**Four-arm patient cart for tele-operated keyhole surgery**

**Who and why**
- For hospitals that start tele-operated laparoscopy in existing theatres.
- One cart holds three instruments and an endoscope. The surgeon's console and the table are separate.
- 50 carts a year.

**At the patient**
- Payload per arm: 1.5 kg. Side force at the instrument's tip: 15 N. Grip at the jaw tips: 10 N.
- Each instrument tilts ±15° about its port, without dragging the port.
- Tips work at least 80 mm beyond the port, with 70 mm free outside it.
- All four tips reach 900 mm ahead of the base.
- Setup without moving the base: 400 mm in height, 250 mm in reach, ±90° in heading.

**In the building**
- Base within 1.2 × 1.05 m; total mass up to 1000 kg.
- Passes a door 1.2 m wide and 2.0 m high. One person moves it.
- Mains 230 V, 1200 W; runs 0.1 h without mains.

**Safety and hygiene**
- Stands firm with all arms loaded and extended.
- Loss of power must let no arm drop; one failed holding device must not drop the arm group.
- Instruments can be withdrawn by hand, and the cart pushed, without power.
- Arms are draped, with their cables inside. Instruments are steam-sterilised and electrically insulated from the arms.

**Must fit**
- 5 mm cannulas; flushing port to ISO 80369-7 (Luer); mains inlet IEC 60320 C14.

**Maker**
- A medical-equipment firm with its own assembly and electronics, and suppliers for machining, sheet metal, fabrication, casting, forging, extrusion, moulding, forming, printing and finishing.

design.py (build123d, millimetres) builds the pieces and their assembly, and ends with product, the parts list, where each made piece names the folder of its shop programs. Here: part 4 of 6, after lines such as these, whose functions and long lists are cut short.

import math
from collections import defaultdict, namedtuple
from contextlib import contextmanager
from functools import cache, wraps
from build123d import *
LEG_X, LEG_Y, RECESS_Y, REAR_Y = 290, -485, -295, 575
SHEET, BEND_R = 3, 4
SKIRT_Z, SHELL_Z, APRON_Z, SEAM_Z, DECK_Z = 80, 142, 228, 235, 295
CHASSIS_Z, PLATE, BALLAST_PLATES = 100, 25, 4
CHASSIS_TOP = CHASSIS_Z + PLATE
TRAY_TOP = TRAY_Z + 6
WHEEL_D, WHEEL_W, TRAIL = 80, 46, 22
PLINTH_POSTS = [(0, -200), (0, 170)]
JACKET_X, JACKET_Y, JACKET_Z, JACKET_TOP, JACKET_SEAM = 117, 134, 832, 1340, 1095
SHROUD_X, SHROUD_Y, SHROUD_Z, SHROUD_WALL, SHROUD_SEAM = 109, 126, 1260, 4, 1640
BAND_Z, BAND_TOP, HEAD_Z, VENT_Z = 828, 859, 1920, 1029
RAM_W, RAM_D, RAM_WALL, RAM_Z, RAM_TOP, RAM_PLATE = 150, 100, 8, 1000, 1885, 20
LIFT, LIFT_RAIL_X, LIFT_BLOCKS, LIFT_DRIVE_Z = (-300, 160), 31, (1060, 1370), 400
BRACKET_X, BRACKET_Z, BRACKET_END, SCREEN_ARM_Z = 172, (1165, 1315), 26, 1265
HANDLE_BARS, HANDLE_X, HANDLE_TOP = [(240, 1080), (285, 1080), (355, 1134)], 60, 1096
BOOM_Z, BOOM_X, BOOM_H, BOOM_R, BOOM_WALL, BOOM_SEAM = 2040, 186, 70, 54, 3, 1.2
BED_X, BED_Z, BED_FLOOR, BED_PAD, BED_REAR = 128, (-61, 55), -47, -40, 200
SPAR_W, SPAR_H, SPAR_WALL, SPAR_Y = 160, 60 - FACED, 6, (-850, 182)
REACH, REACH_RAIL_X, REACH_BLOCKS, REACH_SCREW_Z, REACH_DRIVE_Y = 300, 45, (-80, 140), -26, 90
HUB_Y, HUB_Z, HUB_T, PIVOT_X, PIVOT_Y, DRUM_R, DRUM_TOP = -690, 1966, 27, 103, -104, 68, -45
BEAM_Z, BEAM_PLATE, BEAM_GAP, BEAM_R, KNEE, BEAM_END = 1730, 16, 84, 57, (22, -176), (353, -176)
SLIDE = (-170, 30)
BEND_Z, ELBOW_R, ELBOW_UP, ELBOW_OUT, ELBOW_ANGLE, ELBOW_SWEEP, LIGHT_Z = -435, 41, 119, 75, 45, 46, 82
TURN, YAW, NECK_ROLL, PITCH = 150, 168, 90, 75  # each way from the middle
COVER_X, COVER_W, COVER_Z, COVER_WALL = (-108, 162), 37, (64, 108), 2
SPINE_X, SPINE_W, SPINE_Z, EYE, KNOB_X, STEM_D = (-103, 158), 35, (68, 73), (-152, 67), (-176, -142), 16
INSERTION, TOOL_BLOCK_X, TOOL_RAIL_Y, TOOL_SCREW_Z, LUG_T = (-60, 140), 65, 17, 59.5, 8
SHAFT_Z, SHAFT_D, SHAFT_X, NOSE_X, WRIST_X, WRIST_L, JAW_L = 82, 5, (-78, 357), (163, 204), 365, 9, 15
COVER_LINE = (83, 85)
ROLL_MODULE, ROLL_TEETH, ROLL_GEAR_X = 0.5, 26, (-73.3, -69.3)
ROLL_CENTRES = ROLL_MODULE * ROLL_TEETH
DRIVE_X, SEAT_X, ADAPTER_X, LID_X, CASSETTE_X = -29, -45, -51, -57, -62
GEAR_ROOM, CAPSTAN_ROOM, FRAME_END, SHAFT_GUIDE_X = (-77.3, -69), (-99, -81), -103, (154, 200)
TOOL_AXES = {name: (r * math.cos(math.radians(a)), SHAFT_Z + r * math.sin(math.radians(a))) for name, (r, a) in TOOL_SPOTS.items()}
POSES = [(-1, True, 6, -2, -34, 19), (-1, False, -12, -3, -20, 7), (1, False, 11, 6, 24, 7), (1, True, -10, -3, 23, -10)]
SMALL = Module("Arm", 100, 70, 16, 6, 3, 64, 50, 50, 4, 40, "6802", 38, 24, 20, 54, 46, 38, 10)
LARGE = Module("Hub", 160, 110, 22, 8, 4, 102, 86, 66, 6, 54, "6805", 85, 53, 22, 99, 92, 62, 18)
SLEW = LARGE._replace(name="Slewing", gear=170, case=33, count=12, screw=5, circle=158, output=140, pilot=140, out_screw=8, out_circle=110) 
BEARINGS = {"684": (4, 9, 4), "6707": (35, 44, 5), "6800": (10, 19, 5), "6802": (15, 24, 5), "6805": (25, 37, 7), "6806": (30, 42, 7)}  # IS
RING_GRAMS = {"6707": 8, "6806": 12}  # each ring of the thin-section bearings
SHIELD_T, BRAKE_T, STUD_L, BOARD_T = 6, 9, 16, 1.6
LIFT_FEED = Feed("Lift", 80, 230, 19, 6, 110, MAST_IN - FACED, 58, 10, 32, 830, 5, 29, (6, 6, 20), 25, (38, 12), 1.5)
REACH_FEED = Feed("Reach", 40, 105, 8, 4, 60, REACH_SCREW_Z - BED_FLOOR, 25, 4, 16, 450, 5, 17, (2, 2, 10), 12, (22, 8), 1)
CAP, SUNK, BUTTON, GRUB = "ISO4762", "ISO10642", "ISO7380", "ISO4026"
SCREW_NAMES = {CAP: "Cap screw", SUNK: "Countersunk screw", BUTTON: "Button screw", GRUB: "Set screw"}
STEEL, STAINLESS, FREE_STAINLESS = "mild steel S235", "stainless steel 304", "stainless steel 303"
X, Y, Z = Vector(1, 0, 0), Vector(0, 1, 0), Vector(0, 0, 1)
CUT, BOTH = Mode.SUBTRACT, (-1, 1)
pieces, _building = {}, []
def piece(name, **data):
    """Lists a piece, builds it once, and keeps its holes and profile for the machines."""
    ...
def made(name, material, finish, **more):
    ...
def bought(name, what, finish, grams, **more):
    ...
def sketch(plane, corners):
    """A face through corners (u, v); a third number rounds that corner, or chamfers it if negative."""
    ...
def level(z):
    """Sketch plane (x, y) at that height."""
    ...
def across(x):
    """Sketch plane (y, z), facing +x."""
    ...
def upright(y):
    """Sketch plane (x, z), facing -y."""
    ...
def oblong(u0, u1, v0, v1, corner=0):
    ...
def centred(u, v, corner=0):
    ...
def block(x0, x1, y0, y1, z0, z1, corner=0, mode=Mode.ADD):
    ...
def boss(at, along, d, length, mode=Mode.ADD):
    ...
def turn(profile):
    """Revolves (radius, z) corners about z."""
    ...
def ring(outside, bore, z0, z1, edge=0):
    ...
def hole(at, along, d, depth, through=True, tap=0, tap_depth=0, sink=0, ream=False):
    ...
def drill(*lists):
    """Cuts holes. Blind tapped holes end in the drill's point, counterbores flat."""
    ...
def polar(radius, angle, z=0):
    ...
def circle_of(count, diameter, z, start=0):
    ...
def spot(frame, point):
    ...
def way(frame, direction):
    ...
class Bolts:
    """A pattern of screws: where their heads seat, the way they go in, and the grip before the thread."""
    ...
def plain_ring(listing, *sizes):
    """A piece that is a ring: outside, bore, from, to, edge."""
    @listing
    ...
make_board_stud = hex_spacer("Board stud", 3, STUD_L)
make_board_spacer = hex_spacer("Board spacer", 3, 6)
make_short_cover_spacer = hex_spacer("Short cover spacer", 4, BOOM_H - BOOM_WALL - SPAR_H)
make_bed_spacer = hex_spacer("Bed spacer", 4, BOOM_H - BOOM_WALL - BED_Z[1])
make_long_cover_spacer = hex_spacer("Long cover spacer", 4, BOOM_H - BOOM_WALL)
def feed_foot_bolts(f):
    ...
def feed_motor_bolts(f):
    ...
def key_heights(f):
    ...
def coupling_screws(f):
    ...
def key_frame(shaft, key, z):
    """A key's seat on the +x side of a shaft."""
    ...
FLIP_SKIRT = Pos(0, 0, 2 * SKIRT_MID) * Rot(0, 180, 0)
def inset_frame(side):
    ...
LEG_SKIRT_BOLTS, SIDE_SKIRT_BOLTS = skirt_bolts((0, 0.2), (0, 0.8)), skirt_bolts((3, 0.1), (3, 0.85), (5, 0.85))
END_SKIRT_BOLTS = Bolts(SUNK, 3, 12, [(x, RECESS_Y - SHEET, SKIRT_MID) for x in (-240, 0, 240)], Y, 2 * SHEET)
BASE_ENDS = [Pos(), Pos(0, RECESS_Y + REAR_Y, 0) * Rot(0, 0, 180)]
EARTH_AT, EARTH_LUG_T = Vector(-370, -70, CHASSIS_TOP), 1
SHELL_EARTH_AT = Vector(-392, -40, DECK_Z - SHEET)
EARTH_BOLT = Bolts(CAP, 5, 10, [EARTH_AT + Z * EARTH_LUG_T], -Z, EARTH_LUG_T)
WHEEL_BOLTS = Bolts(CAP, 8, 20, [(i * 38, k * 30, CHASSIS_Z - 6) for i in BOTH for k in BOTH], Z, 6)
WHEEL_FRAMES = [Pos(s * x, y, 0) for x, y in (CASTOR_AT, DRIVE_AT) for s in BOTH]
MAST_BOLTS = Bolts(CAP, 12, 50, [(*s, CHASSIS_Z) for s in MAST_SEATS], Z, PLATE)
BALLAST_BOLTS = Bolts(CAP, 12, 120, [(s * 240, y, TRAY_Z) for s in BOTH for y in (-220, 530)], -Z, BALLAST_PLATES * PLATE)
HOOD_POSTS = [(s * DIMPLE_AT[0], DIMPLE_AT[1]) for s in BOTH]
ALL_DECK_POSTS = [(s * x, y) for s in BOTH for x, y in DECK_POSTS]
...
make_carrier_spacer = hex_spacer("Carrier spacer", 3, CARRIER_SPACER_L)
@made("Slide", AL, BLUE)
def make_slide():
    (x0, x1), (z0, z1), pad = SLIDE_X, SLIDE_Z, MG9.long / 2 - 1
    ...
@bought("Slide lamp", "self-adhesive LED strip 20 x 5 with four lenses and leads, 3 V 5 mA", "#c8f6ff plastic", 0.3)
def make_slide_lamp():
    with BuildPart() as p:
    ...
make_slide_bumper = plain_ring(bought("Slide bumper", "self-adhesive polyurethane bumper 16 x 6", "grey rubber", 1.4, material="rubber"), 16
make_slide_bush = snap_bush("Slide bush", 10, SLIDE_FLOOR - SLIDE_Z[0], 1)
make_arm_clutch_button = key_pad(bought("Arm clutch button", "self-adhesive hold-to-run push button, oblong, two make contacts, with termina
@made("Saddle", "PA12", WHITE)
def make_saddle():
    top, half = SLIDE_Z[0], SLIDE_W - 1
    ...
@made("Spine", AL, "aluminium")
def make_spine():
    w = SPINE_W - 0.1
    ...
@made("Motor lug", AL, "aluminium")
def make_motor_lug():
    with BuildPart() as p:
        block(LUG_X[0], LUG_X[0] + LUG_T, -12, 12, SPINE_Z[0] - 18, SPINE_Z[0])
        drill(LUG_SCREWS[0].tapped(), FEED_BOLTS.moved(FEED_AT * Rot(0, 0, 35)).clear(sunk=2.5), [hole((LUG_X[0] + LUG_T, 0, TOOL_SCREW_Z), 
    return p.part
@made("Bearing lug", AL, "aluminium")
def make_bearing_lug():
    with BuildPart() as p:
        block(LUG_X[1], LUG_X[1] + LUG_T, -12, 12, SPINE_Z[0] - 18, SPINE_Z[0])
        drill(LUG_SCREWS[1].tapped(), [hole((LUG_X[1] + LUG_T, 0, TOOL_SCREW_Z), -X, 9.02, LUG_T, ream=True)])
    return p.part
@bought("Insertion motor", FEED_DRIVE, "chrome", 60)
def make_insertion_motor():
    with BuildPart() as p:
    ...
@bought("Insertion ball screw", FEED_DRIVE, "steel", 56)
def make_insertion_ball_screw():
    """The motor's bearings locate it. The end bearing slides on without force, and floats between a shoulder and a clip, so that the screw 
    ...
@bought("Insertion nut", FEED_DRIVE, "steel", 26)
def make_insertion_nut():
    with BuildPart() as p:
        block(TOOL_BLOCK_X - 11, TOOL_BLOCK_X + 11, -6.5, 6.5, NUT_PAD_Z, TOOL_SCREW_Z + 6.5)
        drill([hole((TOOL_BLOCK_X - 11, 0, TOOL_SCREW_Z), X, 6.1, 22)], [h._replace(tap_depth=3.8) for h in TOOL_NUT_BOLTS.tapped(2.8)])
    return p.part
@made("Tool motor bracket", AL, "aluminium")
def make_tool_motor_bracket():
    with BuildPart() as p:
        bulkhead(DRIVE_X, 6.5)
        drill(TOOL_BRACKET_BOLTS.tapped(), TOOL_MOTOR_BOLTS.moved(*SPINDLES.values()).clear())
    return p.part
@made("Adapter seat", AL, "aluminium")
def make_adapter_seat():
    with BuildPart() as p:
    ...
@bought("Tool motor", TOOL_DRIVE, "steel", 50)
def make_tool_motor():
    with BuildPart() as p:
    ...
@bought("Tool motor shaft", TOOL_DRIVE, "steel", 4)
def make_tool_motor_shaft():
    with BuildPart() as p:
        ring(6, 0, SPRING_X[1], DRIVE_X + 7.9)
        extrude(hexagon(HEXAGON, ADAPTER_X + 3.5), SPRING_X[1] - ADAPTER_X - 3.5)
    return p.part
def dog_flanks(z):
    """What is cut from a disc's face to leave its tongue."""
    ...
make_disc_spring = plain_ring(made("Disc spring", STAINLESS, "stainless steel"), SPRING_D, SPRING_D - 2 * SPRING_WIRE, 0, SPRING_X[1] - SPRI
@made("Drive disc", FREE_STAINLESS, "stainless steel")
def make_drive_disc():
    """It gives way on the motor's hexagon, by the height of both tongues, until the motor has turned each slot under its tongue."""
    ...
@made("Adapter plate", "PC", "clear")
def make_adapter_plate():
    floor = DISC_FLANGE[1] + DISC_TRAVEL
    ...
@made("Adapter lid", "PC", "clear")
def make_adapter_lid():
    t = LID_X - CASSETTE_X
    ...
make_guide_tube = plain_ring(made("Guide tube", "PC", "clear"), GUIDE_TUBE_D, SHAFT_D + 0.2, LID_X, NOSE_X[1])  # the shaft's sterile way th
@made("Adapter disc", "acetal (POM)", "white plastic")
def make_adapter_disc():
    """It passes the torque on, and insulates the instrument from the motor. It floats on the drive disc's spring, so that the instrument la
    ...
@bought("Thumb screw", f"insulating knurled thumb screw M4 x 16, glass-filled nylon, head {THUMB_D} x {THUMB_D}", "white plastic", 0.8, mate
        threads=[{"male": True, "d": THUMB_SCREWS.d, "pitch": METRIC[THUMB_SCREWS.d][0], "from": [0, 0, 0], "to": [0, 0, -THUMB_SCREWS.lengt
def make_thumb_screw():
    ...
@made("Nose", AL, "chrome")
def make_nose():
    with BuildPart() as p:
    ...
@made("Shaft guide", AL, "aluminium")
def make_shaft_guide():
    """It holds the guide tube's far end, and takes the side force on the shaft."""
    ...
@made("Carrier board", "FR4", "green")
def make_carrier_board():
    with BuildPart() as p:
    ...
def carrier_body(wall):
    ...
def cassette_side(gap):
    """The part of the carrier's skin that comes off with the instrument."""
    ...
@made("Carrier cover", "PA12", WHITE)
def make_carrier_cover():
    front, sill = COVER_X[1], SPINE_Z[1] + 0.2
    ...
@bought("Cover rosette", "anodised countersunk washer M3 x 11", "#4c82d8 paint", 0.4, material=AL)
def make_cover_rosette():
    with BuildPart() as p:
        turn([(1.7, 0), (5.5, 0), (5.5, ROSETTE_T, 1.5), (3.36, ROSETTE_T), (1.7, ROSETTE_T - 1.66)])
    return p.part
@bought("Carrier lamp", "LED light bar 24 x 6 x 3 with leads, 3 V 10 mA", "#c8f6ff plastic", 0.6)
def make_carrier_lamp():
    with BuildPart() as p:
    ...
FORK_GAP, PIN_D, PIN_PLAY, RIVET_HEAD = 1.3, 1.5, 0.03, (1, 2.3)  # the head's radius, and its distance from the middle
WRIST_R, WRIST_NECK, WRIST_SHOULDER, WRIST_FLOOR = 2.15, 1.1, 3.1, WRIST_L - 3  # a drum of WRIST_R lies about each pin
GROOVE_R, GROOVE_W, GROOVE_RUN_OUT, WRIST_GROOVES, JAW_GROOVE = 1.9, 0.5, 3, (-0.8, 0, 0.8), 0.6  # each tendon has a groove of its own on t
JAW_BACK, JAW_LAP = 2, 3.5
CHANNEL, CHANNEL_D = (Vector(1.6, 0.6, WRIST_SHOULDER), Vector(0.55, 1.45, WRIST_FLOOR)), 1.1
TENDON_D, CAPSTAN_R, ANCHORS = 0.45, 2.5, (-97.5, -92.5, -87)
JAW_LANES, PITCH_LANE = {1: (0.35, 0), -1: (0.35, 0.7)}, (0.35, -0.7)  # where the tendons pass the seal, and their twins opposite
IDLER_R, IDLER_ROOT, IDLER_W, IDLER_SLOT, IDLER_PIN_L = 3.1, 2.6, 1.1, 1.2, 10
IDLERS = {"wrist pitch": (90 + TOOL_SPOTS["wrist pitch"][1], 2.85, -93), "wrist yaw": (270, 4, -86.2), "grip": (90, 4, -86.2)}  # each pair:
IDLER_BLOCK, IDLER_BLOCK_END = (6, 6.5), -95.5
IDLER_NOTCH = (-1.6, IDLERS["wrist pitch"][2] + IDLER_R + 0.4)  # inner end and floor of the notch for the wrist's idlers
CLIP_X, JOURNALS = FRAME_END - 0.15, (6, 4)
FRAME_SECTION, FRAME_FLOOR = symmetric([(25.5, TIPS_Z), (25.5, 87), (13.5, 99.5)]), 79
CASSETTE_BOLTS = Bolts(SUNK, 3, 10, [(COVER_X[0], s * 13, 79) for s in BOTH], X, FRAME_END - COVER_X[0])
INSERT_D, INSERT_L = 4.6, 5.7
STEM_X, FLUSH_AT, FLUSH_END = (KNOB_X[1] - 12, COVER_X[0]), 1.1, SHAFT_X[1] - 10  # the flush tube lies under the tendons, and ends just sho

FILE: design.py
CLEVIS_Z, GEAR_SEAT_D, ROLL_BACKLASH = SHAFT_X[1] - WRIST_X, 4.5, 0.05
ROLL_GEAR_BORE = GEAR_SEAT_D - 0.02
ANVIL_WAYS, ANVIL_WAY_D = circle_of(3, 11.5, 0, 90), 2.5  # round the thrust bearing, for the anvil's pins that back the roll gear while the shaft is pressed in
SHAFT_OUTSIDE = [(1.99, SHAFT_X[0]), (1.99, ROLL_GEAR_X[0]), (GEAR_SEAT_D / 2, ROLL_GEAR_X[0] + 0.6), (GEAR_SEAT_D / 2, ROLL_GEAR_X[1]), (SHAFT_D / 2, ROLL_GEAR_X[1]), (SHAFT_D / 2, SHAFT_X[1])]

@made("Cassette frame", "PPSU", "#dadde2 plastic")
def make_cassette_frame():
    """It bears steam, carries every spindle, and keeps all of the instrument's metal off the carrier's. Its face seats on the adapter, so the instrument can't run toward the patient."""
    (back, front), roll, side = CAPSTAN_ROOM, TOOL_AXES["roll"], FRAME_SECTION[0][0]
    capstans = [at for at in TOOL_AXES.values() if at != roll]
    with BuildPart() as p:
        extrude(sketch(across(FRAME_END), FRAME_SECTION), CASSETTE_X - FRAME_END)
        for at in PEGS:
            boss((CASSETTE_X, *at), X, PEG_D, 4.5)
        lugs = [(front, 35), (back, 35), (back, 17.5, 2.1), (back + 3, 17.5), (back + 3, 9), (back, 9, 2.1)]  # the room is open at both sides, and drains there
        extrude(sketch(level(FRAME_FLOOR), lugs + [(x, -y, *r) for x, y, *r in lugs[::-1]]), 25, mode=CUT)
        block(back, front, -35, 35, FRAME_FLOOR + 5, COVER_Z[1], mode=CUT)
        block(back, front, -9, 9, SHAFT_Z - IDLER_BLOCK[0] - 0.05, FRAME_FLOOR, 2.1, CUT)
        block(*GEAR_ROOM, -17.5, 17.5, TIPS_Z + 1, COVER_Z[1], 2.6, CUT)
        drill([hole((CASSETTE_X, *at), -X, JOURNALS[0], CASSETTE_X - front, ream=True) for at in capstans], [hole((FRAME_END, *at), X, JOURNALS[1], back - FRAME_END, ream=True) for at in capstans],
              [hole((CASSETTE_X, *roll), -X, JOURNALS[0], CASSETTE_X - GEAR_ROOM[1], ream=True), hole((GEAR_ROOM[0], *roll), -X, JOURNALS[1], GEAR_ROOM[0] - front, ream=True)],
              [hole((CASSETTE_X, 0, SHAFT_Z), -X, SHAFT_D + 0.05, CASSETTE_X - front, ream=True), hole((FRAME_END, 0, SHAFT_Z), X, 4, back - FRAME_END)],
              [hole((FRAME_END, at.X, SHAFT_Z + at.Y), X, ANVIL_WAY_D, GEAR_ROOM[0] - FRAME_END) for at in ANVIL_WAYS],
              [hole((FRAME_END, at.Y, at.Z), X, INSERT_D - 0.05, INSERT_L + 0.3, False) for at, _ in CASSETTE_BOLTS.seats],
              [hole((sum(GEAR_ROOM) / 2, s * side, TIPS_Z + 3), Y * -s, 3, side - 17.5) for s in BOTH])  # drains
    return p.part


@made("Cassette cover", "PA12", "#dadde2 plastic")
def make_cassette_cover():
    """A pinch of about 10 N on both flanks draws the latches out of the adapter's lid. A push on the jaws draws them in deeper: 100 N bears on the barbs with 10 MPa."""
    (inner, edge), (z0, z1), rear, front, back = LATCH_Y, LATCH_Z, COVER_X[0], CASSETTE_SEAM - 0.3, COVER_W - LATCH_T
    with BuildPart() as p:
        add(carrier_body(0))
        add(carrier_body(COVER_WALL), mode=CUT)
        block(rear + 1, FRAME_END, -COVER_W, COVER_W, *COVER_Z)
        for s in BOTH:  # each flank is the arm of a latch
            arm = [(LATCH_ROOT - 12, COVER_W + 1), (front, COVER_W + 1), (front, back), (-80, back), (LATCH_ROOT - 4, back - 5)]
            extrude(sketch(level(TIPS_Z), [(x, s * y) for x, y in arm]), z1 - TIPS_Z)
            extrude(sketch(level(TIPS_Z), [(x, s * y) for x, y in ((front, 0), *arm[2:4], (LATCH_ROOT - 4, back - 5), (LATCH_ROOT - 4, 0))]), z1 - TIPS_Z, mode=CUT)
        add(carrier_body(0), mode=Mode.INTERSECT)
        extrude(sketch(upright(50), cassette_side(-0.3)), 100, mode=Mode.INTERSECT)
        roof = COVER_Z[1] - COVER_WALL  # a lip under the seam stops on the adapter
        extrude(sketch(upright(14), [(front - 8, roof + 1), (front - 3, roof - 3.5), (CASSETTE_X, roof - 3.5), (CASSETTE_X, roof - 0.4), (front, roof - 0.4), (front, roof + 1)]), 28)
        for s in BOTH:
            block(-80, front, s * (COVER_W - 0.6), s * (COVER_W + 1), *COVER_LINE, mode=CUT)
            block(LATCH_ROOT, front, s * 24, s * (COVER_W + 1), z1, z1 + 1, mode=CUT)
            latch = [(front - 8, back + 0.5), (front, back + 0.5), (front, edge - 0.2), (LID_X + 0.2, edge - 0.2), (LID_X + 0.2, edge + LATCH_BARB), (LID_X + 0.8, edge + LATCH_BARB),
                     (LID_X + 3.1, edge - 0.4), (LID_X + 3.1, inner + 1.8), (front - 3, inner + 1.8)]
            extrude(sketch(level(z0), [(x, s * y) for x, y in latch]), z1 - z0)
        for name in IDLERS:  # room for the capstans' clips
            boss((FRAME_END, *TOOL_AXES[name]), -X, 8, 2.6, CUT)
        boss((rear, 0, SHAFT_Z), -X, STEM_D - 2.2, 12)
        drill(CASSETTE_BOLTS.clear(), [hole((FRAME_END, 0, SHAFT_Z), -X, 5, FRAME_END - rear + 12)])
    return p.part


make_cover_insert = plain_ring(bought("Cover insert", "knurled heat-set threaded insert M3, stainless", "stainless steel", 0.4, material=STAINLESS,
                                      threads=[{"male": False, "d": 3, "pitch": 0.5, "from": [0, 0, 0], "to": [0, 0, INSERT_L]}]), INSERT_D, 3, 0, INSERT_L)
make_stem = plain_ring(made("Stem", STAINLESS, "chrome"), STEM_D, STEM_D - 2, *STEM_X)


@made("Knob", "PA12", "#dadde2 plastic")
def make_knob():
    """The instrument's grip. It slides off the end of the insertion motor, and has the flush port sunk in its back."""
    (x, z), (x0, x1) = EYE, KNOB_X
    with BuildPart() as p:
        boss((x0, 0, SHAFT_Z), X, 38, x1 - x0)
        fillet(p.edges().filter_by(GeomType.CIRCLE).sort_by(Axis.X)[0], 8)
        revolve(sketch(Plane((x, 0, z)), [(0, -22), (18, -22, 4), (18, 22, 4), (0, 22)]), Axis((x, 0, z), Y))
        for s in BOTH:
            boss((x, s * 22, z), Y * -s, 15, 9, CUT)
            revolve(sketch(Plane((x, 0, z)), oblong(12, 13.2, s * 21.2, s * 23)), Axis((x, 0, z), Y), mode=CUT)
            boss((x1 - 8, 0, SHAFT_Z), Vector(0, s, 1).normalized(), 2.5, 20, CUT)  # the stem's adhesive goes in here
        boss((x1, 0, SHAFT_Z), -X, 25, 3, CUT)
        revolve(sketch(Plane((x, 0, TOOL_SCREW_Z)), [(-5.8, 0), (-5.8, 8.5, 1), (0, 9), (23, 9), (23, 0)]), Axis((x, 0, TOOL_SCREW_Z), X), mode=CUT)  # room for the motor's end
        block(x + 3, x + 23, -6, 6, z - 20, TOOL_SCREW_Z, 2, CUT)  # its lip ends in a land
        boss((STEM_X[0], 0, SHAFT_Z), X, STEM_D + 0.2, 30, CUT)
        for d, depth in ((14, 9), (6.7, x1 - x0)):
            boss((x0, 0, SHAFT_Z - FLUSH_AT), X, d, depth, CUT)
    return p.part


@bought("Flush tube", "nylon catheter 1 x 0.7 with a female Luer-lock hub to ISO 80369-7, cut to length", "white plastic", 1.2, material="PA12", flexible=True)
def make_flush_tube():
    """At 2 bar it brings 2 ml a second to the seal; the water runs back along the tendons and out of the cassette."""
    x = KNOB_X[0]
    with BuildPart() as p:
        turn([(2.15, x), (3.9, x), (3.9, x + 1), (3.3, x + 1), (3.3, x + 20), (0.5, x + 22), (0.5, FLUSH_END), (0.35, FLUSH_END), (0.35, x + 11), (1.88, x + 9)])
    return p.part


def spindle(seat, profile):
    """An input disc with its tongue, the journal that runs back to seat, and the rest of the profile."""
    z, r = DISC_FACE + DOG_H, JOURNALS[0] / 2 - 0.03
    turn([(0, z), (DISC_D / 2, z), (DISC_D / 2, CASSETTE_X), (r, CASSETTE_X), (r, seat), *profile])
    extrude(dog_flanks(DISC_FACE), DOG_H, mode=CUT)


@made("Capstan", FREE_STAINLESS, "stainless steel")
def make_capstan():
    (back, front), r = CAPSTAN_ROOM, JOURNALS[1] / 2 - 0.03
    with BuildPart() as p:
        spindle(front, [(CAPSTAN_R, front - 1), (CAPSTAN_R, back + 0.3), (r, back + 0.3), (r, CLIP_X), (CLIP_BORE / 2, CLIP_X), (CLIP_BORE / 2, CLIP_X - CLIP_GROOVE),
                        (r, CLIP_X - CLIP_GROOVE), (r, CLIP_X - 2, -0.3), (0, CLIP_X - 2)])
        drill([hole((0, CAPSTAN_R, x), -Y, 0.8, 2 * CAPSTAN_R) for x in ANCHORS])
    return p.part


@made("Roll spindle", FREE_STAINLESS, "stainless steel")
def make_roll_spindle():
    (back, front), r = ROLL_GEAR_X, JOURNALS[1] / 2 - 0.03
    with BuildPart() as p:
        spindle(front, [(GEAR_SEAT_D / 2, front), (GEAR_SEAT_D / 2, back), (r, back - 0.6), (r, CAPSTAN_ROOM[1], -0.3), (0, CAPSTAN_ROOM[1])])
    return p.part


def retaining_clip(name):
    @piece(name, bought=f"DIN6799 {CLIP_BORE}")
    def make():
        with BuildPart() as p:
            ring(7, CLIP_BORE, 0, 0.6)
            block(0, 4, -1.35, 1.35, 0, 0.6, mode=CUT)
        return p.part
    return make


make_capstan_clip, make_ball_screw_clip = retaining_clip("Capstan clip"), retaining_clip("Ball screw clip")


def idler_frame(name):
    """The middle of a pair of idlers: z along their pin."""
    angle, out, x = IDLERS[name]
    return Rot(0, 0, angle) * Pos(out, 0, x) * Rot(90, 0, 0)


def idler_window():
    """The opening across the block for the jaws' idlers."""
    return sketch(Plane((0, 0, IDLERS["grip"][2]), X, Y), centred(IDLER_SLOT, IDLER_R + 1.1, 1.1))


@made("Idler block", FREE_STAINLESS, "stainless steel")
def make_idler_block():
    """It carries the six idlers that turn the tendons into the shaft."""
    (high, wide), wall, slant = IDLER_BLOCK, CAPSTAN_ROOM[1], Rot(0, 0, IDLERS["wrist pitch"][0])
    with BuildPart() as p:
        block(-high, high, -wide, wide, IDLER_BLOCK_END, wall)
        extrude(slant * sketch(level(IDLER_BLOCK_END), centred(2 * wide, high)), wall - IDLER_BLOCK_END, mode=Mode.INTERSECT)
        boss((0, 0, wall), Z, SHAFT_D, 2.5)
        extrude(idler_window(), wide, both=True, mode=CUT)
        extrude(slant * sketch(level(IDLER_BLOCK_END), oblong(IDLER_NOTCH[0], 2 * wide, -IDLER_SLOT, IDLER_SLOT, 1.1)), IDLER_NOTCH[1] - IDLER_BLOCK_END, mode=CUT)
        drill([hole((0, 0, wall + 2.5), -Z, 3.4, wall + 2.5 - IDLER_BLOCK_END)], [hole(spot(f, Z * high), way(f, -Z), PIN_D - 0.01, 2 * high, ream=True) for f in map(idler_frame, IDLERS)])
    return p.part


@made("Idler", FREE_STAINLESS, "stainless steel")
def make_idler():
    bore, half = PIN_D / 2 + 0.025, IDLER_W / 2
    with BuildPart() as p:
        turn([(bore, -half), (IDLER_R, -half), (IDLER_R, -0.3), (IDLER_ROOT, -0.3), (IDLER_ROOT, 0.3), (IDLER_R, 0.3), (IDLER_R, half), (bore, half)])
    return p.part


make_idler_pin = plain_ring(bought("Idler pin", "hardened stainless dowel pin ISO 8734 1.5 m6 x 10", "stainless steel", 0.14, material="stainless steel 420"), PIN_D, 0, -IDLER_PIN_L / 2, IDLER_PIN_L / 2, 0.1)


def roll_gear_profile(stock=0):
    """The blank, with stock for grinding in its bore."""
    (back, front), bore, tip = ROLL_GEAR_X, ROLL_GEAR_BORE / 2 - stock, ROLL_CENTRES / 2 + ROLL_MODULE
    return [(bore, back), (tip, back), (tip, front), (bore, front)]


@made("Roll gear", "stainless steel 420", "stainless steel")
def make_roll_gear():
    """Hardened, for the 610 MPa that the rated torque puts on its flanks; the bore is ground afterwards."""
    pitch_r, pressure = ROLL_CENTRES / 2, math.radians(20)
    base, root, tip = pitch_r * math.cos(pressure), pitch_r - 1.25 * ROLL_MODULE, pitch_r + ROLL_MODULE

    def half_tooth(r):
        roll = math.acos(min(base / r, 1))
        return math.degrees((math.pi * ROLL_MODULE / 2 - ROLL_BACKLASH) / (2 * pitch_r) + math.tan(pressure) - pressure - math.tan(roll) + roll)
    flank = [root, base, (base + pitch_r) / 2, pitch_r, (pitch_r + tip) / 2, tip]
    outline = [tuple(polar(r, 360 * k / ROLL_TEETH + s * half_tooth(r)))[:2] for k in range(ROLL_TEETH) for s in BOTH for r in flank[::-s]]
    with BuildPart() as p:
        turn(roll_gear_profile())
        extrude(sketch(level(ROLL_GEAR_X[0]), outline), ROLL_GEAR_X[1] - ROLL_GEAR_X[0], mode=Mode.INTERSECT)
    return p.part


@made("Instrument shaft", "stainless steel 316", "stainless steel")
def make_instrument_shaft():
    """Hard-drawn tube, welded only at its far end: 15 N across the tip bends it with 290 MPa."""
    with BuildPart() as p:
        turn([(1.7, SHAFT_X[0]), *SHAFT_OUTSIDE, (1.7, SHAFT_X[1])])
    return p.part


@bought("Shaft seal", "silicone septum plug 3.5 x 4, pierced by the tendons", "white rubber", 0.04, material="silicone")
def make_shaft_seal():  # keeps gas and fluids out of the shaft
    with BuildPart() as p:
        ring(3.5, 0, CLEVIS_Z - 7, CLEVIS_Z - 3)
        for x, y in (PITCH_LANE, *JAW_LANES.values()):
            for s in BOTH:
                boss((s * x, s * y, CLEVIS_Z - 7), Z, TENDON_D, 4, CUT)
    return p.part


# The tendons pull the shaft inward with up to 400 N, which the roll gear passes to a thrust bearing on the cassette's wall
THRUST = "stainless thrust ball bearing F4-9M, 4 x 9 x 4"
make_thrust_housing_washer = plain_ring(bought("Thrust housing washer", THRUST, "steel", 1), 9, 4.2, GEAR_ROOM[0], ROLL_GEAR_X[0] - 1)
make_thrust_shaft_washer = plain_ring(bought("Thrust shaft washer", THRUST, "steel", 0.4), 8.8, 4, ROLL_GEAR_X[0] - 1, ROLL_GEAR_X[0])


def ear_holes(middle, along):
    """A reamed hole through both ears of a fork, countersunk for the pin's heads."""
    sink = 2 * (RIVET_HEAD[0] + SHAFT_D / 2 - RIVET_HEAD[1])
    return [hole(Vector(middle) + along * (s * SHAFT_D / 2), along * -s, PIN_D, SHAFT_D / 2 - FORK_GAP, sink=sink, ream=True) for s in BOTH]


def tendon_groove():
    """The groove round the lower half of a drum, which runs out on both sides."""
    with BuildSketch() as s:
        SlotArc(Edge.make_three_point_arc(*(polar(GROOVE_R + GROOVE_RUN_OUT, angle) for angle in (0, -90, -180))), 2 * GROOVE_RUN_OUT)
    return s.face()


@made("Shaft clevis", "stainless steel 316", "stainless steel")
def make_shaft_clevis():
    with BuildPart() as p:
        turn([(1.1, CLEVIS_Z - 3), (1.68, CLEVIS_Z - 3), (1.68, CLEVIS_Z), (SHAFT_D / 2, CLEVIS_Z), (SHAFT_D / 2, 2, -0.5), (1.1, 2)])
        block(-3, 3, -FORK_GAP, FORK_GAP, -3.5, 3, mode=CUT)
        drill(ear_holes((0, 0, 0), Y))
    return p.part


def round_the_drum():
    """What is cut from the wrist's tongue to leave its drum and neck."""
    with BuildSketch() as s:
        add(sketch(level(0), oblong(-3.5, 3.5, -3.5, WRIST_SHOULDER)))
        Circle(WRIST_R, mode=CUT)
        add(sketch(level(0), oblong(-WRIST_NECK, WRIST_NECK, 0, WRIST_L)), mode=CUT)
        fillet([v for v in s.vertices() if abs(abs(v.X) - WRIST_NECK) < 0.01], 0.55)
    return upright(0) * s.face()


@made("Wrist clevis", "stainless steel 420", "stainless steel")
def make_wrist_clevis():
    notches, groove = round_the_drum(), tendon_groove()
    channels = [(spot(half, CHANNEL[1]), way(half, CHANNEL[0] - CHANNEL[1])) for half in (Pos(), Rot(0, 0, 180))]
    with BuildPart() as p:
        ring(SHAFT_D, 0, -WRIST_R, WRIST_L + 2, 0.5)
        for s in BOTH:
            block(-3, 3, s * (FORK_GAP - 0.05), s * 3, -3, WRIST_SHOULDER, mode=CUT)
        extrude(notches, 3, both=True, mode=CUT)
        for y in WRIST_GROOVES:
            extrude(upright(y) * groove, GROOVE_W / 2, both=True, mode=CUT)
        block(-FORK_GAP, FORK_GAP, -3, 3, WRIST_FLOOR, WRIST_L + 3, mode=CUT)
        drill([hole((0, FORK_GAP - 0.05, 0), -Y, PIN_D, 2 * FORK_GAP, ream=True)], ear_holes((0, 0, WRIST_L), X),
              [hole(mouth - along.normalized() * 0.4, along, CHANNEL_D, along.length - 0.3) for mouth, along in channels])  # in line with the jaws' tendons
    return p.part


@made("Jaw", "stainless steel 420", "stainless steel")
def make_jaw():
    half, tip, groove = FORK_GAP - 0.05, 1.7, tendon_groove()
    with BuildPart() as p:
        boss((0.02, 0, 0), X, 2 * WRIST_R, half - 0.02)
        extrude(sketch(across(0.02), oblong(0.02, JAW_BACK, 0, JAW_LAP)), half - 0.02)
        teeth = [(y, z + dz) for z in range(JAW_L - 1, 6, -1) for y, dz in ((0.02, 0.35), (0.3, 0), (0.02, -0.35))]
        extrude(sketch(across(-half), [(0.02, JAW_LAP), (JAW_BACK, JAW_LAP), (tip, JAW_L, 1), (0.02, JAW_L), *teeth]), 2 * half)
        extrude(across(JAW_GROOVE) * groove, GROOVE_W / 2, both=True, mode=CUT)
        drill([hole((0.02, 0, 0), X, PIN_D, half, ream=True)])
    return p.part


def wrist_pin_end(side):
    """Half of the pin's profile, from its shank to the middle of its head."""
    (head, end), r = RIVET_HEAD, (PIN_D - PIN_PLAY) / 2
    return [(r, side * (end - head + r)), (head, side * end), (0, side * end)]


@made("Wrist pin", "stainless steel 316", "stainless steel", set=True)
def make_wrist_pin():
    """Hard-drawn, and riveted into the countersinks of its fork. The hardened hubs run on it, free of stress."""
    with BuildPart() as p:
        turn(wrist_pin_end(-1)[::-1] + wrist_pin_end(1))
    return p.part


# ---------------------------------------------------------------- putting it together

places, bodies = defaultdict(list), defaultdict(list)
joins, joints, couples, stops, limbs, springs, drives, tools, cables, order = ([] for _ in range(10))
_steps = [order]
HERE = Pos()


def place(name, body, frame=HERE):
    places[name].append(frame)
    bodies[body].append(f"{name}-{len(places[name])}")
    return bodies[body][-1]


def step(copies, source=None, travel=0):
    _steps[-1].append({"put": copies, "from": source, "travel": travel} if travel else {"put": copies})


def fit(name, body, frame=HERE, source=Z, travel=0, **held):
    """Puts one copy in, from a side given in its own frame; held names what it is joined to, and how."""
    copy = place(name, body, frame)
    step([copy], way(frame, source), travel)
    joins.extend([copy, other, how] for how, other in held.items())
    return copy

def fasten(bolts, body, frame=HERE, sunk=0):
    name = f"{SCREW_NAMES[bolts.kind]} M{bolts.d}x{bolts.length}"
    pieces[name] = {"bought": f"{bolts.kind} M{bolts.d}x{bolts.length}"}
    sides = defaultdict(list)
    for seat, along in bolts.moved(frame).seats:
        sides[tuple(round(-v, 6) for v in along)].append(place(name, body, Plane(seat, z_dir=-along).location))
    for source, copies in sides.items():
        step(copies, source, bolts.length + sunk + (32 if bolts.kind == GRUB else 12))


def fit_bearing(number, frame, source, travel, housing, shaft_body, how="press"):
    """Presses or bonds a bearing into housing = (body, copy), and gives its inner ring."""
    rings = []
    for kind, body in (("outer", housing[0]), ("inner", shaft_body)):
        thin = {"bought": "thin-section ball bearing {}-2RS, {} x {} x {}".format(number, *BEARINGS[number]), "finish": "steel", "grams": RING_GRAMS.get(number)}
        pieces[f"Bearing {number} {kind} ring"] = thin if number in RING_GRAMS else {"bought": f"BEARING {number}"}
        rings.append(place(f"Bearing {number} {kind} ring", body, frame))
    step(rings, way(frame, source), travel)
    joins.append([rings[0], housing[1], how])
    return rings[1]


def fit_board(name, body, frame, studs, spacer="Board spacer", high=6):
    """A board on four spacers."""
    step([place(spacer, body, frame * Pos(*at, 0)) for at in studs], way(frame, Z), 30)
    fit(name, body, frame * Pos(0, 0, high), Z, 40)
    fasten(Bolts(CAP, 3, 6, [(*at, high + BOARD_T) for at in studs], -Z, BOARD_T), body, frame)


def fit_box(body, frame, source, travel):
    fit("Junction box", body, frame, source, travel)
    fasten(case_bolts(JUNCTION), body, frame)


@contextmanager
def group(name, source=None, travel=0):
    """What is put in meanwhile is built aside, and then goes in as one."""
    _steps.append([])
    yield
    order.append({"group": name, "steps": _steps.pop()})
    step([f"@{name}"], source, travel)


def joint(name, kind, on, moves, frame, axis=Z, span=None, **more):
    joints.append({"name": name, "type": kind, "on": on, "moves": moves, "at": frame.position, "axis": way(frame, axis), **({"range": list(span)} if span else {}), **more})


def drive(name, by, rated, peak, speed, brake=True, **more):
    drives.append({"joint": name, "by": by, "rated": rated, "peak": peak, "speed": speed, "brake": brake, **more})


def screw_axis(name, on, frame, screw, nut, lead):
    """The ball screw of a slide turns as the slide moves."""
    joint(f"{name} screw", "hinge", on, f"{name} screw", frame)
    couples.append({"follows": f"{name} screw", "drive": name, "ratio": -360 / lead, "between": [screw, nut], "unit": True})


def end_stops(name, span, *pairs):
    stops.extend({"joint": name, "at": at, "between": list(pair)} for at, pair in zip(span, pairs))


def build_module(m, name, fixed, moving, frame, angle, rating):
    """A joint module: motor, bearings, brake, gear, two encoders and servo board. Its output stands turned by angle."""
    n, spin, out = (LARGE if m is SLEW else m).name, f"{name} rotor", frame * Rot(0, 0, angle)
    housing = fit({SMALL: "Motor housing", LARGE: "Pivot drum", SLEW: "Slewing drum"}[m], fixed, frame)
    front = fit_bearing(m.bearing, frame * Pos(0, 0, wall_z(m)), -Z, 60, (fixed, housing), spin)
    stator = fit(f"{n} stator", fixed, frame, -Z, 60, glue=housing)
    with group(spin, way(frame, -Z), 80):
        shaft = fit(f"{n} rotor shaft", spin, frame, press=front)
        rotor = fit(f"{n} rotor", spin, frame, -Z, 60, glue=shaft)
    with group(f"{name} shield", way(frame, -Z), 50):
        shield = fit(f"{n} end shield", fixed, frame)
        joins.append([fit_bearing(m.bearing, frame * Pos(0, 0, back_z(m) + 2 - BEARINGS[m.bearing][2]), Z, 20, (fixed, shield), spin), shaft, "press"])
    fasten(shield_bolts(m), fixed, frame)
    hub = place(f"{n} brake hub", spin, frame)
    step([place(f"{n} brake", fixed, frame), hub], way(frame, -Z), 30)
    fasten(brake_bolts(m), fixed, frame)
    fit(f"{n} motor encoder ring", spin, frame, -Z, 20, glue=shaft)
    case, wave, output = place(f"{m.name} gear case", fixed, frame), place(f"{m.name} wave generator", spin, frame), place(f"{m.name} gear output", moving, out)
    step([case, output, wave], way(frame, Z), 50)
    joins.extend([[hub, shaft, "press"], [wave, shaft, "press"]])
    if m is SMALL:
        fit("Stop pin", fixed, frame * Pos(STOP_PIN_R, 0, out_z(m) + STOP_PIN_TOP - STOP_PIN_L), Z, 20, press=case)
    else:
        fasten(gear_bolts(m), fixed, frame)
    tube = fit(f"{n} cable tube", moving, out, Z, 110, glue=output)
    fit(f"{n} output encoder ring", moving, out, -Z, 20, glue=tube)
    step([place("Board stud", fixed, frame * Rot(0, 0, a) * Pos(m.studs / 2, 0, back_z(m) - SHIELD_T) * Rot(180, 0, 0)) for a in (0, 120, 240)], way(frame, -Z), 30)
    fit(f"{n} servo board", fixed, board_frame(m, frame), Z, 20)
    fasten(Bolts(CAP, 3, 6, circle_of(3, m.studs, board_z(m) - BOARD_T), Z, BOARD_T), fixed, frame)
    joint(spin, "hinge", fixed, spin, frame)
    couples.append({"follows": spin, "drive": name, "ratio": -m.ratio, "between": [wave, output], "unit": True})
    drive(name, [stator, rotor], *rating)


def build_feed(f, name, body, frame, rating):
    """Bracket, screw, coupling and motor of a long axis; gives the screw."""
    spin = f"{name} screw"
    fit(f"{f.name} bearing bracket", body, frame)
    keys = [frame * key_frame(f.shaft, f.key, z) for z in key_heights(f)]
    with group(spin, way(frame, Z), f.bracket_l):
        screw = fit(f"{f.name} ball screw", spin, frame)
        fit(f"{f.name} key", spin, keys[1], X, 10)
    fit(f"{f.name} lock nut", spin, frame, -Z, f.bracket_l)
    fit(f"{f.name} coupling", spin, frame, -Z, f.bracket_l)
    with group(f"{name} motor", way(frame, -Z), f.bracket_l):
        motor = [place(f"{f.name} motor", body, frame), place(f"{f.name} motor shaft", spin, frame)]
        step(motor)
        fit(f"{f.name} key", spin, keys[0], X, 10)
    fasten(feed_motor_bolts(f), body, frame)
    fasten(coupling_screws(f), spin, frame)
    drive(name, motor, *rating)
    return screw


def build_guides(name, fixed, moving, seat, start, spots, bolts, frame=HERE):
    """Two rails with their blocks; gives the blocks of the second."""
    for s in BOTH:
        fit(f"{name} rail", fixed, frame * seat(s, start), Z, 250)
        fasten(bolts, fixed, frame * seat(s, start))
        blocks = [place(f"{name} block", moving, frame * seat(s, at)) for at in spots]
        step(blocks, way(frame * seat(s, start), -X), spots[-1] - start + 60)
    return blocks


def build_stops(body, frames):
    copies = []
    for frame in frames:
        copies.append(fit("End stop", body, frame, Z, 250))
        fasten(STOP_BOLTS, body, frame)
    return copies


def build_chassis():
    with group("chassis"):
        fit("Chassis", "base")
        with group("column", Z, 100):
            fit("Mast", "base")
            blocks = build_guides("Lift", "base", "column", on_mast, LIFT_RAIL_Z, LIFT_BLOCKS, LIFT_RAIL_BOLTS)
            end_stops("lift", LIFT, *zip(blocks, build_stops("base", LIFT_STOPS)))
            with group("ram", -Y, 300):
                ram = fit("Ram", "column")
                fit("Ram foot", "column", HERE, -Z, 30, weld=ram)
                fit("Ram cap", "column", HERE, Z, 30, weld=ram)
            fasten(LIFT_BLOCK_BOLTS, "column")
            with group("lift drive", -Z, 1150):
                screw = build_feed(LIFT_FEED, "lift", "base", LIFT_FRAME, (6000, 12000, 30))
                fit("Screw brake key", "lift screw", LIFT_FRAME * SCREW_BRAKE_KEY_AT, X, 15)
                step([place("Screw brake", "base", LIFT_FRAME), place("Screw brake hub", "lift screw", LIFT_FRAME)], Z, LIFT_FEED.screw_l)
                fasten(SCREW_BRAKE_BOLTS, "base", LIFT_FRAME)
                nut = fit("Lift nut", "column", HERE, Z, 300)
            fasten(feed_foot_bolts(LIFT_FEED), "base", LIFT_FRAME)
            fasten(LIFT_NUT_BOLTS, "column")
            for name, bolts in (("Mast panel", PANEL_BOLTS), ("Mast hatch", HATCH_BOLTS)):
                fit(name, "base", HERE, -Y, 40)
                fasten(bolts, "base")
        fasten(MAST_BOLTS, "base")
        for name, spots in (("Deck post", ALL_DECK_POSTS), ("Hood post", HOOD_POSTS), ("Plinth post", PLINTH_POSTS)):
            step([place(name, "base", Pos(*at, CHASSIS_TOP)) for at in spots], Z, 50)
        fasten(POST_BOLTS, "base")
        axle = Pos(0, 0, WHEEL_D / 2) * Rot(0, 90, 0)
        for side, castor, driven in zip(("left", "right"), WHEEL_FRAMES[:2], WHEEL_FRAMES[2:]):
            fork, front, rear, trailing = f"{side} castor", f"{side} front wheel", f"{side} rear wheel", castor * Pos(0, TRAIL, 0) * axle
            step([place("Castor plate", "base", castor), place("Castor fork", fork, castor), place("Castor wheel", front, trailing)], -Z, 50)
            motor = [place("Wheel motor", "base", driven), place("Drive wheel", rear, driven * axle)]
            step(motor, -Z, 200)
            joint(fork, "hinge", "base", fork, castor * Pos(0, 0, CHASSIS_Z - 3))
            joint(front, "hinge", fork, front, trailing)
            joint(rear, "hinge", "base", rear, driven * axle)
            drive(rear, motor, 17, 45, 600)
        fasten(WHEEL_BOLTS.moved(*WHEEL_FRAMES), "base")
    joint("lift", "slide", "base", "column", Pos(0, 0, RAM_Z), Z, LIFT)
    screw_axis("lift", "base", LIFT_FRAME, screw, nut, LIFT_FEED.lead)


def build_base():
    over = 1900  # the covers come down over the column, and slide up it for service
    for frame in (HERE, FLIP_SKIRT):
        step([place("Side skirt", "base", frame)], Z, 250)
        fasten(SIDE_SKIRT_BOLTS, "base", frame)
        fit("Leg skirt", "base", frame, -X, 30)
        fasten(LEG_SKIRT_BOLTS, "base", frame)
    for frame in BASE_ENDS:
        fit("Apron", "base", frame, -Y, 250)
        fit("End skirt", "base", frame, -Y, 250)
        fasten(END_SKIRT_BOLTS, "base", frame)
    fit("Earth lug", "base", Pos(EARTH_AT), Z, 10)
    fasten(EARTH_BOLT, "base")
    for k in range(BALLAST_PLATES):
        step([place("Ballast plate", "base", Pos(0, 0, CHASSIS_TOP + (k + 0.5) * PLATE) * Rot(0, flip, 0)) for flip in (0, 180)], Z, 320)
    fasten(BALLAST_BOLTS, "base")
    fit("Tray", "base", HERE, Z, 320)
    fasten(TRAY_BOLTS, "base")
    for name, unit in (("Battery", BATTERY), ("Power supply", SUPPLY), ("Controller", CONTROLLER), ("Standby converter", STANDBY), *(("Contactor", unit) for unit in CONTACTORS)):
        fit(name, "base", Pos(*unit[0], TRAY_TOP), Z, 200)
        fasten(case_bolts(unit), "base", Pos(*unit[0], TRAY_TOP))
    fit_board("Safety board", "base", Pos(*SAFETY_AT, TRAY_TOP), SAFETY_STUDS)
    fit("Hood", "base", HERE, Z, over)
    fasten(HOOD_BOLTS, "base")
    for side, name, socket in ((-1, "Left shell", "Mains inlet"), (1, "Right shell", "Console socket")):
        with group(name.lower(), Z, 300):
            shell = fit(name, "base")
            fit("Leg wall", "base", Pos(side * (LEG_X + SHEET / 2), 0, 0), X * -side, 30, weld=shell)
            deck = fit("Deck", "base", Pos(0, 0, DECK_Z - SHEET / 2) * Rot(0, 90 - 90 * side, 0), Z * side, 30, weld=shell)
            if side < 0:
                fit("Earth stud", "base", Pos(SHELL_EARTH_AT), -Z, 20, weld=deck)
            fit(socket, "base", inset_frame(side), Z, 60)
            fasten(INSET_BOLTS, "base", inset_frame(side))
            if side > 0:
                fit("Battery isolator", "base", inset_frame(side) * ISOLATOR_AT, -Z, 40)
                fasten(ISOLATOR_BOLTS, "base", inset_frame(side) * ISOLATOR_AT)
    step([place("Deck cap", "base", Pos(*at, DECK_Z)) for at in ALL_DECK_POSTS], Z, 30)
    fasten(DECK_BOLTS, "base")
    with group("plinth", Z, over):
        wall = fit("Plinth", "base", ON_END.inverse())
        fit("Plinth back", "base", HERE, Y, 30, weld=wall)
        fit("Plinth front", "base", HERE, -Y, 30, weld=wall)
    fasten(PLINTH_BOLTS, "base")


def build_column():
    with group("column covers", Z, 1150):
        shroud = fit("Column shroud", "column")
        fit("Stop button", "column", STOP_BUTTON_AT, Z, 30)
        fit("Stop button nut", "column", STOP_BUTTON_AT * Pos(0, 0, -SHROUD_WALL), -Z, 30)
        shims = [fit("Lap shim", "column", at, Z, 20, glue=shroud) for at in LAP_SHIMS]
        jacket = fit("Column jacket", "column", HERE, -Z, 120)
        joins.extend([jacket, shim, "glue"] for shim in shims)
        fit("Column band", "column", HERE, -Z, 50, glue=jacket)
        with group("column head", Z, 60):
            fit("Column head", "column")
            fit_box("column", HEAD_BOX, Z, 40)
        fasten(SHROUD_BOLTS, "column")
    fasten(HEAD_BOLTS, "column")
    fittings = [("Vent", facing((s * JACKET_X, 0, VENT_Z), X * s), jacket) for s in BOTH] + [("Jog key", at, shroud) for at in SHROUD_KEYS]
    for name, frame, cover in [*fittings, ("Jog key", JACKET_KEY, jacket), ("Charge gauge", GAUGE_AT, jacket)]:
        fit(name, "column", frame, Z, 30, glue=cover)
    arm = fit("Handle arm", "column", HERE, Y, 50)
    fasten(HANDLE_BOLTS, "column")
    for frame in BAR_FRAMES[:2]:
        fit("Handle bar", "column", frame, Z, 100, glue=arm)
    for s in BOTH:
        fit("Handle loop", "column", Pos(s * (HANDLE_X + 6), 0, 0), X * s, 30)
    fit("Drive grip", "column", BAR_FRAMES[2], -X, 50)
    fit("Handle pod", "column", POD_AT, Z, 30)
    fasten(POD_BOLTS, "column", POD_AT)
    fasten(BAR_BOLTS.moved(*BAR_FRAMES), "column")
    for side, name in ((-1, "left"), (1, "right")):
        with group(f"{name} screen arm", X * side, 50):
            fit("Screen bracket", "column", bracket_frame(side))
            fit("Screen arm", "column", Pos(0, SCREEN_ARM_Y, SCREEN_ARM_Z) * Rot(0, 90 - 90 * side, 0), X, 30)
            fasten(SCREEN_ARM_BOLTS, "column", bracket_frame(side))
        fasten(BRACKET_BOLTS, "column", bracket_frame(side), BRACKET_X - JACKET_X)
        for end in BRACKET_ENDS:
            fit("Bracket end", "column", bracket_frame(side) * end, X, 20)
            fasten(BRACKET_END_BOLT, "column", bracket_frame(side) * end, BRACKET_X - JACKET_X)
        fit("Screen plate", "column", screen_frame(side), Z, 30)
        fasten(VESA_PLATE_BOLTS, "column", screen_frame(side))
        fit("Screen", "column", screen_frame(side), Z, 30)
        fasten(VESA_BOLTS, "column", screen_frame(side))


BOOM, HUB = Pos(0, 0, BOOM_Z), Pos(0, HUB_Y, HUB_Z)
HUB_TORQUE = (110, 155)  # what the servo board's 2.8 A, and 3.8 A at peak, give through the gear
HUB_MODULE = HUB * Pos(0, 0, out_z(SLEW)) * Rot(180, 0, 0)


def swing_module(side):
    return HUB * Pos(side * PIVOT_X, PIVOT_Y, DRUM_TOP - HUB_T) * Rot(0, 0, 90 - 90 * side) * Rot(180, 0, 0)


def beam_frame(side):
    return Pos(side * PIVOT_X, HUB_Y + PIVOT_Y, BEAM_Z)


def build_boom():
    with group("boom bed", Z, 60):
        fit("Boom bed", "column", BOOM)
        step([place("Cover sleeve", "column", BOOM * Pos(*at, 0)) for at in BED_SPACERS], -Z, 20)
        bottom = fit("Boom bottom cover", "column", BOOM, -Z, 100)
        fasten(REAR_BOTTOM_BOLTS, "column", BOOM)
    fasten(BED_BOLTS, "column", BOOM)
    fit_box("column", BOOM * BED_BOX, Z, 130)
    blocks = build_guides("Reach", "column", "boom", on_bed, REACH_RAIL_Y, REACH_BLOCKS, REACH_RAIL_BOLTS, BOOM)
    end_stops("reach", (REACH, 0), *zip(blocks, build_stops("column", [BOOM * at for at in REACH_STOPS])))
    with group("reach drive", Z, 150):
        screw = build_feed(REACH_FEED, "reach", "column", BOOM * REACH_FRAME, (500, 1400, 50))
        nut = fit("Reach nut", "boom", BOOM, -Y, 400)
        fit("Reach tail bearing", "column", BOOM, -Y, 40)
    fasten(feed_foot_bolts(REACH_FEED), "column", BOOM * REACH_FRAME)
    fasten(TAIL_BOLTS, "column", BOOM)
    with group("spar", Z, 100):
        spar = fit("Boom spar", "boom", BOOM)
        fit("Spar bush", "boom", BOOM * Pos(SPAR_ENTRY) * Rot(0, 90, 0), Z, 15, press=spar)
        fit("Slewing converter", "boom", BOOM * SPAR_CONVERTER, -Y, 350)
        fasten(case_bolts(STANDBY), "boom", BOOM * SPAR_CONVERTER)
    fasten(REACH_BLOCK_BOLTS, "boom", BOOM)
    fasten(REACH_NUT_BOLTS, "boom", BOOM)
    fit_box("boom", BOOM * NOSE_BOX, -Y, 110)
    fit("Boom liner", "boom", BOOM, -Y, 740)
    fasten(LINER_BOLTS, "boom", BOOM)
    step([place("Bed spacer", "column", BOOM * Pos(*at, BED_Z[1])) for at in BED_SPACERS], Z, 30)
    top = fit("Boom top cover", "column", BOOM, Z, 100)
    fasten(REAR_TOP_BOLTS, "column", BOOM)
    fit("Boom ring", "column", BOOM, -Y, 480, glue=bottom)
    joint("reach", "slide", "column", "boom", BOOM, -Y, (0, REACH))
    screw_axis("reach", "column", BOOM * REACH_FRAME, screw, nut, REACH_FEED.lead)
    joint("hub", "hinge", "boom", "hub", HUB_MODULE, Z, (-175, 175))  # what the drive can turn; the controller keeps it within 90 each way, clear of the column
    with group("hub drive", -Z, 80):
        build_module(SLEW, "hub", "boom", "hub", HUB_MODULE, 0, (*HUB_TORQUE, 15))
    fasten(SPAR_DRUM_BOLTS, "boom", BOOM)
    step([place("Short cover spacer", "boom", BOOM * Pos(*at, SPAR_H)) for at in NOSE_SPACERS], Z, 30)
    step([place("Long cover spacer", "boom", BOOM * Pos(*at, 0) * Rot(180, 0, 0)) for at in NOSE_SPACERS], -Z, 90)
    nose_top = fit("Nose top cover", "boom", BOOM, Z, 100)
    fasten(NOSE_TOP_BOLTS, "boom", BOOM)
    nose_bottom = fit("Nose bottom cover", "boom", BOOM, -Z, 100)
    fasten(NOSE_BOTTOM_BOLTS, "boom", BOOM)
    for name, body, frames, cover in (("Jog key", "column", FLANK_KEYS, top), ("Aiming laser", "column", [DOME_AT], bottom),
                                      ("Jog key", "boom", NOSE_KEYS, nose_top), ("Nose lamp", "boom", NOSE_LAMPS, nose_bottom)):
        for frame in frames:
            fit(name, body, BOOM * frame, Z, 30, glue=cover)


def build_hub():
    with group("hub", -Z, 60):
        fit("Hub plate", "hub", HUB)
        for side, name in ((-1, "left"), (1, "right")):
            frame = swing_module(side)
            joint(f"{name} swing", "hinge", "hub", f"{name} beam", frame, Z, (-45, 45))
            with group(f"{name} swing drive", -Z, 60):
                build_module(LARGE, f"{name} swing", "hub", f"{name} beam", frame, 90, (*HUB_TORQUE, 20))
                fit("Drape lug", "hub", frame, X, 80)
                fasten(LUG_BOLTS, "hub", frame)
        fasten(DRUM_BOLTS, "hub", HUB)
        fit("Docking camera", "hub", HUB, -Z, 100)
        fasten(CAMERA_BOLTS, "hub", HUB)
    fasten(HUB_BOLTS, "hub", HUB)
    fit("Arm distributor", "hub", HUB * DISTRIBUTOR_AT, Z, 60)
    fasten(case_bolts(DISTRIBUTOR), "hub", HUB * DISTRIBUTOR_AT)
    for at in ARM_CONVERTERS:
        fit("Arm converter", "hub", HUB * at, Z, 30)
        fasten(CONVERTER_BOLTS, "hub", HUB * at)
    for side, name in ((-1, "Left"), (1, "Right")):
        fit(f"{name} hub cover", "hub", HUB, -Z, 120)
        fasten(hub_cover_bolts(side), "hub", HUB)


def build_beam(side, name):
    body, frame = f"{name} beam", beam_frame(side)
    root, end = (frame * at for at in beam_frames(side))
    with group(body, -Z, 60):
        fit(f"{name.title()} beam top", body, frame)
        knee = frame * FLIP_BEAM if side < 0 else frame
        fit("Beam knee", body, knee, Z * -side, 30)
        fasten(KNEE_BOLT, body, knee)
        fit("Beam web", body, frame * Pos(0, 2 * BEAM_END[1], 0) * Rot(0, 0, 180) if side < 0 else frame, -Z, 100)
        fasten(beam_bolts(side, True, KNEE_SEATS + WEB_SEATS), body, frame)
        fit("Link socket", body, end, -Z, 100)
        fit("Link crown", body, end, Z, 30)
        fasten(CROWN_BOLTS, body, end)
        fit("Bright link socket", body, root, -Z, 100)
        fit("Beam bottom", body, frame * Pos(0, 0, BEAM_PLATE) * Rot(0, 180, 0) if side < 0 else frame, Z * -side, 30)
        fasten(beam_bolts(side, False, KNEE_SEATS + WEB_SEATS), body, frame)
        fit("Pivot neck", body, root, Z, 40)
    fasten(PIVOT_BOLTS, body, root)


Arm = namedtuple("Arm", "n beam link elbow turn yaw head neck carrier angles")


def arm_frames(n, side, outer, turned, yaw, rolled, pitch):
    link = beam_frame(side) * beam_frames(side)[outer]
    elbow = Pos(link.position + Z * BEND_Z) * Rot(0, 0, turned)
    head = elbow * ELBOW_ENDS[1] * Pos(0, 0, 3) * Rot(0, 0, -yaw)
    neck = head * NECK_FRAME * Rot(0, 0, -rolled)
    return Arm(n, "left beam" if side < 0 else "right beam", link, elbow, *(elbow * end * MODULE_IN for end in ELBOW_ENDS), head, neck, neck * Rot(0, pitch, 0),
               {"turn": -turned, "yaw": -yaw, "neck": -rolled, "pitch": pitch})


def each_way(a, name, travel):
    """A range about a joint's middle, counted from where it stands."""
    return -travel - a.angles[name], travel - a.angles[name]


ARMS = [arm_frames(n, *pose) for n, pose in enumerate(POSES, 1)]


def build_link(a):
    """The telescoping link and the elbow under it; gives the yaw head."""
    n, frame, ahead = a.n, a.link, Pos(a.link.position)  # every foot is welded in with its stop groove the same way round
    link, elbow, head = f"link {n}", f"elbow {n}", f"head {n}"
    joint(f"slide {n}", "slide", a.beam, link, frame, Z, SLIDE)
    joint(f"turn {n}", "hinge", link, elbow, a.turn, -Z, each_way(a, "turn", TURN))
    joint(f"yaw {n}", "hinge", elbow, head, a.yaw, Z, each_way(a, "yaw", YAW))
    with group(link, -Z, 130):
        casting = fit("Elbow", elbow, a.elbow)
        fit("Light ring", elbow, a.elbow, Z, 60, glue=casting)
        for name, moving, module, angle, speed in ((f"turn {n}", link, a.turn, a.angles["turn"], 45), (f"yaw {n}", head, a.yaw, a.angles["yaw"] + YAW_CLOCK, 60)):
            with group(f"{name} drive", way(module, Z), 110):
                build_module(SMALL, name, elbow, moving, module, angle, (14, 36, speed))
            fasten(gear_bolts(SMALL), elbow, module)
        fasten(SEAT_GRUBS, elbow, a.elbow)
        fasten(BEND_PLUG, elbow, a.elbow)
        barrel = fit("Yaw head", head, a.head, Z, 30)
        fasten(YAW_BOLTS, head, a.head)
        fit("Head lamp", head, a.head * HEAD_LAMP, Z, 20, glue=barrel)
        with group(f"tube {n}", Z, 30):
            tube = fit("Link tube", link, frame)
            foot = fit("Tube foot", link, ahead, -Z, 30, weld=tube)
            fit("Foot bush", link, frame * Pos(0, 0, FOOT_Z + FOOT_BOLTS.grip), Z, 360, press=foot)
        fasten(FOOT_BOLTS, link, ahead)
        with group(f"mouth {n}", Z, 300):
            mouth = fit("Sleeve mouth", a.beam, frame)
            fit("Wiper", a.beam, frame, Z, 90)
            fit("Guide bush", a.beam, frame, Z, 90, press=mouth)
        runner = place("Link block", link, frame * on_sleeve(LINK_BLOCK_Z))
        step([place("Link rail", a.beam, frame * on_sleeve(LINK_RAIL_Z)), runner], way(frame, X), 40)
        fasten(LINK_BLOCK_BOLTS, link, frame)
        with group(f"slide {n} drive", Z, 300):
            motor, screw, nut = place("Link motor", a.beam, frame), place("Link ball screw", f"slide {n} screw", frame), place("Link nut", link, frame)
            step([motor, screw, nut])
            fit("Nut disc", link, frame, -Z, 200)
            fasten(LINK_NUT_BOLTS, link, frame)
            cap = fit("Link cap", a.beam, frame, Z, 30)
            fasten(LINK_MOTOR_BOLTS, a.beam, frame)
        fasten(DISC_BOLTS, link, frame)
        with group(f"sleeve {n}", Z, 320):
            sleeve = fit("Sleeve", a.beam, frame)
            for at in SLEEVE_LAMPS:
                fit("Sleeve lamp", a.beam, frame * at, -X, 12, glue=sleeve)
        for bolts in (*LINK_RAIL_BOLTS, MOUTH_BOLTS):
            fasten(bolts, a.beam, frame)
    fasten(SOCKET_BOLTS, a.beam, frame)
    fasten(WAIST_BOLTS, a.beam, frame)
    screw_axis(f"slide {n}", a.beam, frame, screw, nut, 4)
    end_stops(f"slide {n}", SLIDE, (runner, mouth), (tube, cap))
    drive(f"slide {n}", [motor, screw], 400, 1000, 100)
    return barrel


def build_tool_motors(a):
    """Four motors on the spine, each with its sprung disc; gives the motors."""
    carrier, motors = f"carrier {a.n}", {}
    with group(f"tool motors {a.n}", way(a.carrier, Z), 40):
        fit("Tool motor bracket", carrier, a.carrier)
        for axis, at in SPINDLES.items():
            frame, spin = a.carrier * at, f"{axis} {a.n} motor"
            motors[axis] = [place("Tool motor", carrier, frame), place("Tool motor shaft", spin, frame)]
            step(motors[axis], way(frame, Z), 30)
            fasten(TOOL_MOTOR_BOLTS, carrier, frame)
            spring = fit("Disc spring", spin, frame * Pos(0, 0, SPRING_X[0]), -Z, 20)
            fit("Drive disc", spin, frame, -Z, 20)
            springs.append({"copy": spring, **{end: [spin, spot(frame, Z * x)] for end, x in zip(("from", "to"), SPRING_X)}})
            joint(spin, "hinge", carrier, spin, frame * Pos(0, 0, DRIVE_X))
        fit("Adapter seat", carrier, a.carrier, -X, 20)
    for bolts in (TOOL_BRACKET_BOLTS, SEAT_BOLTS):
        fasten(bolts, carrier, a.carrier)
    return motors

def build_adapter(a):
    """The sterile adapter with its guide tube; gives its lid."""
    carrier, back = f"carrier {a.n}", way(a.carrier, -X)
    with group(f"adapter {a.n}", back, NOSE_X[1] - COVER_X[0]):
        plate = fit("Adapter plate", carrier, a.carrier)
        step([place("Adapter disc", f"{axis} {a.n} motor", a.carrier * at) for axis, at in SPINDLES.items()], back, 20)
        lid = fit("Adapter lid", carrier, a.carrier, -X, 20, glue=plate)
        fit("Guide tube", carrier, a.carrier * ON_SHAFT, Z, 20, glue=plate)
    step([place("Thumb screw", carrier, a.carrier * Plane(at, z_dir=-along).location) for at, along in THUMB_SCREWS.seats], back, 30)
    return lid
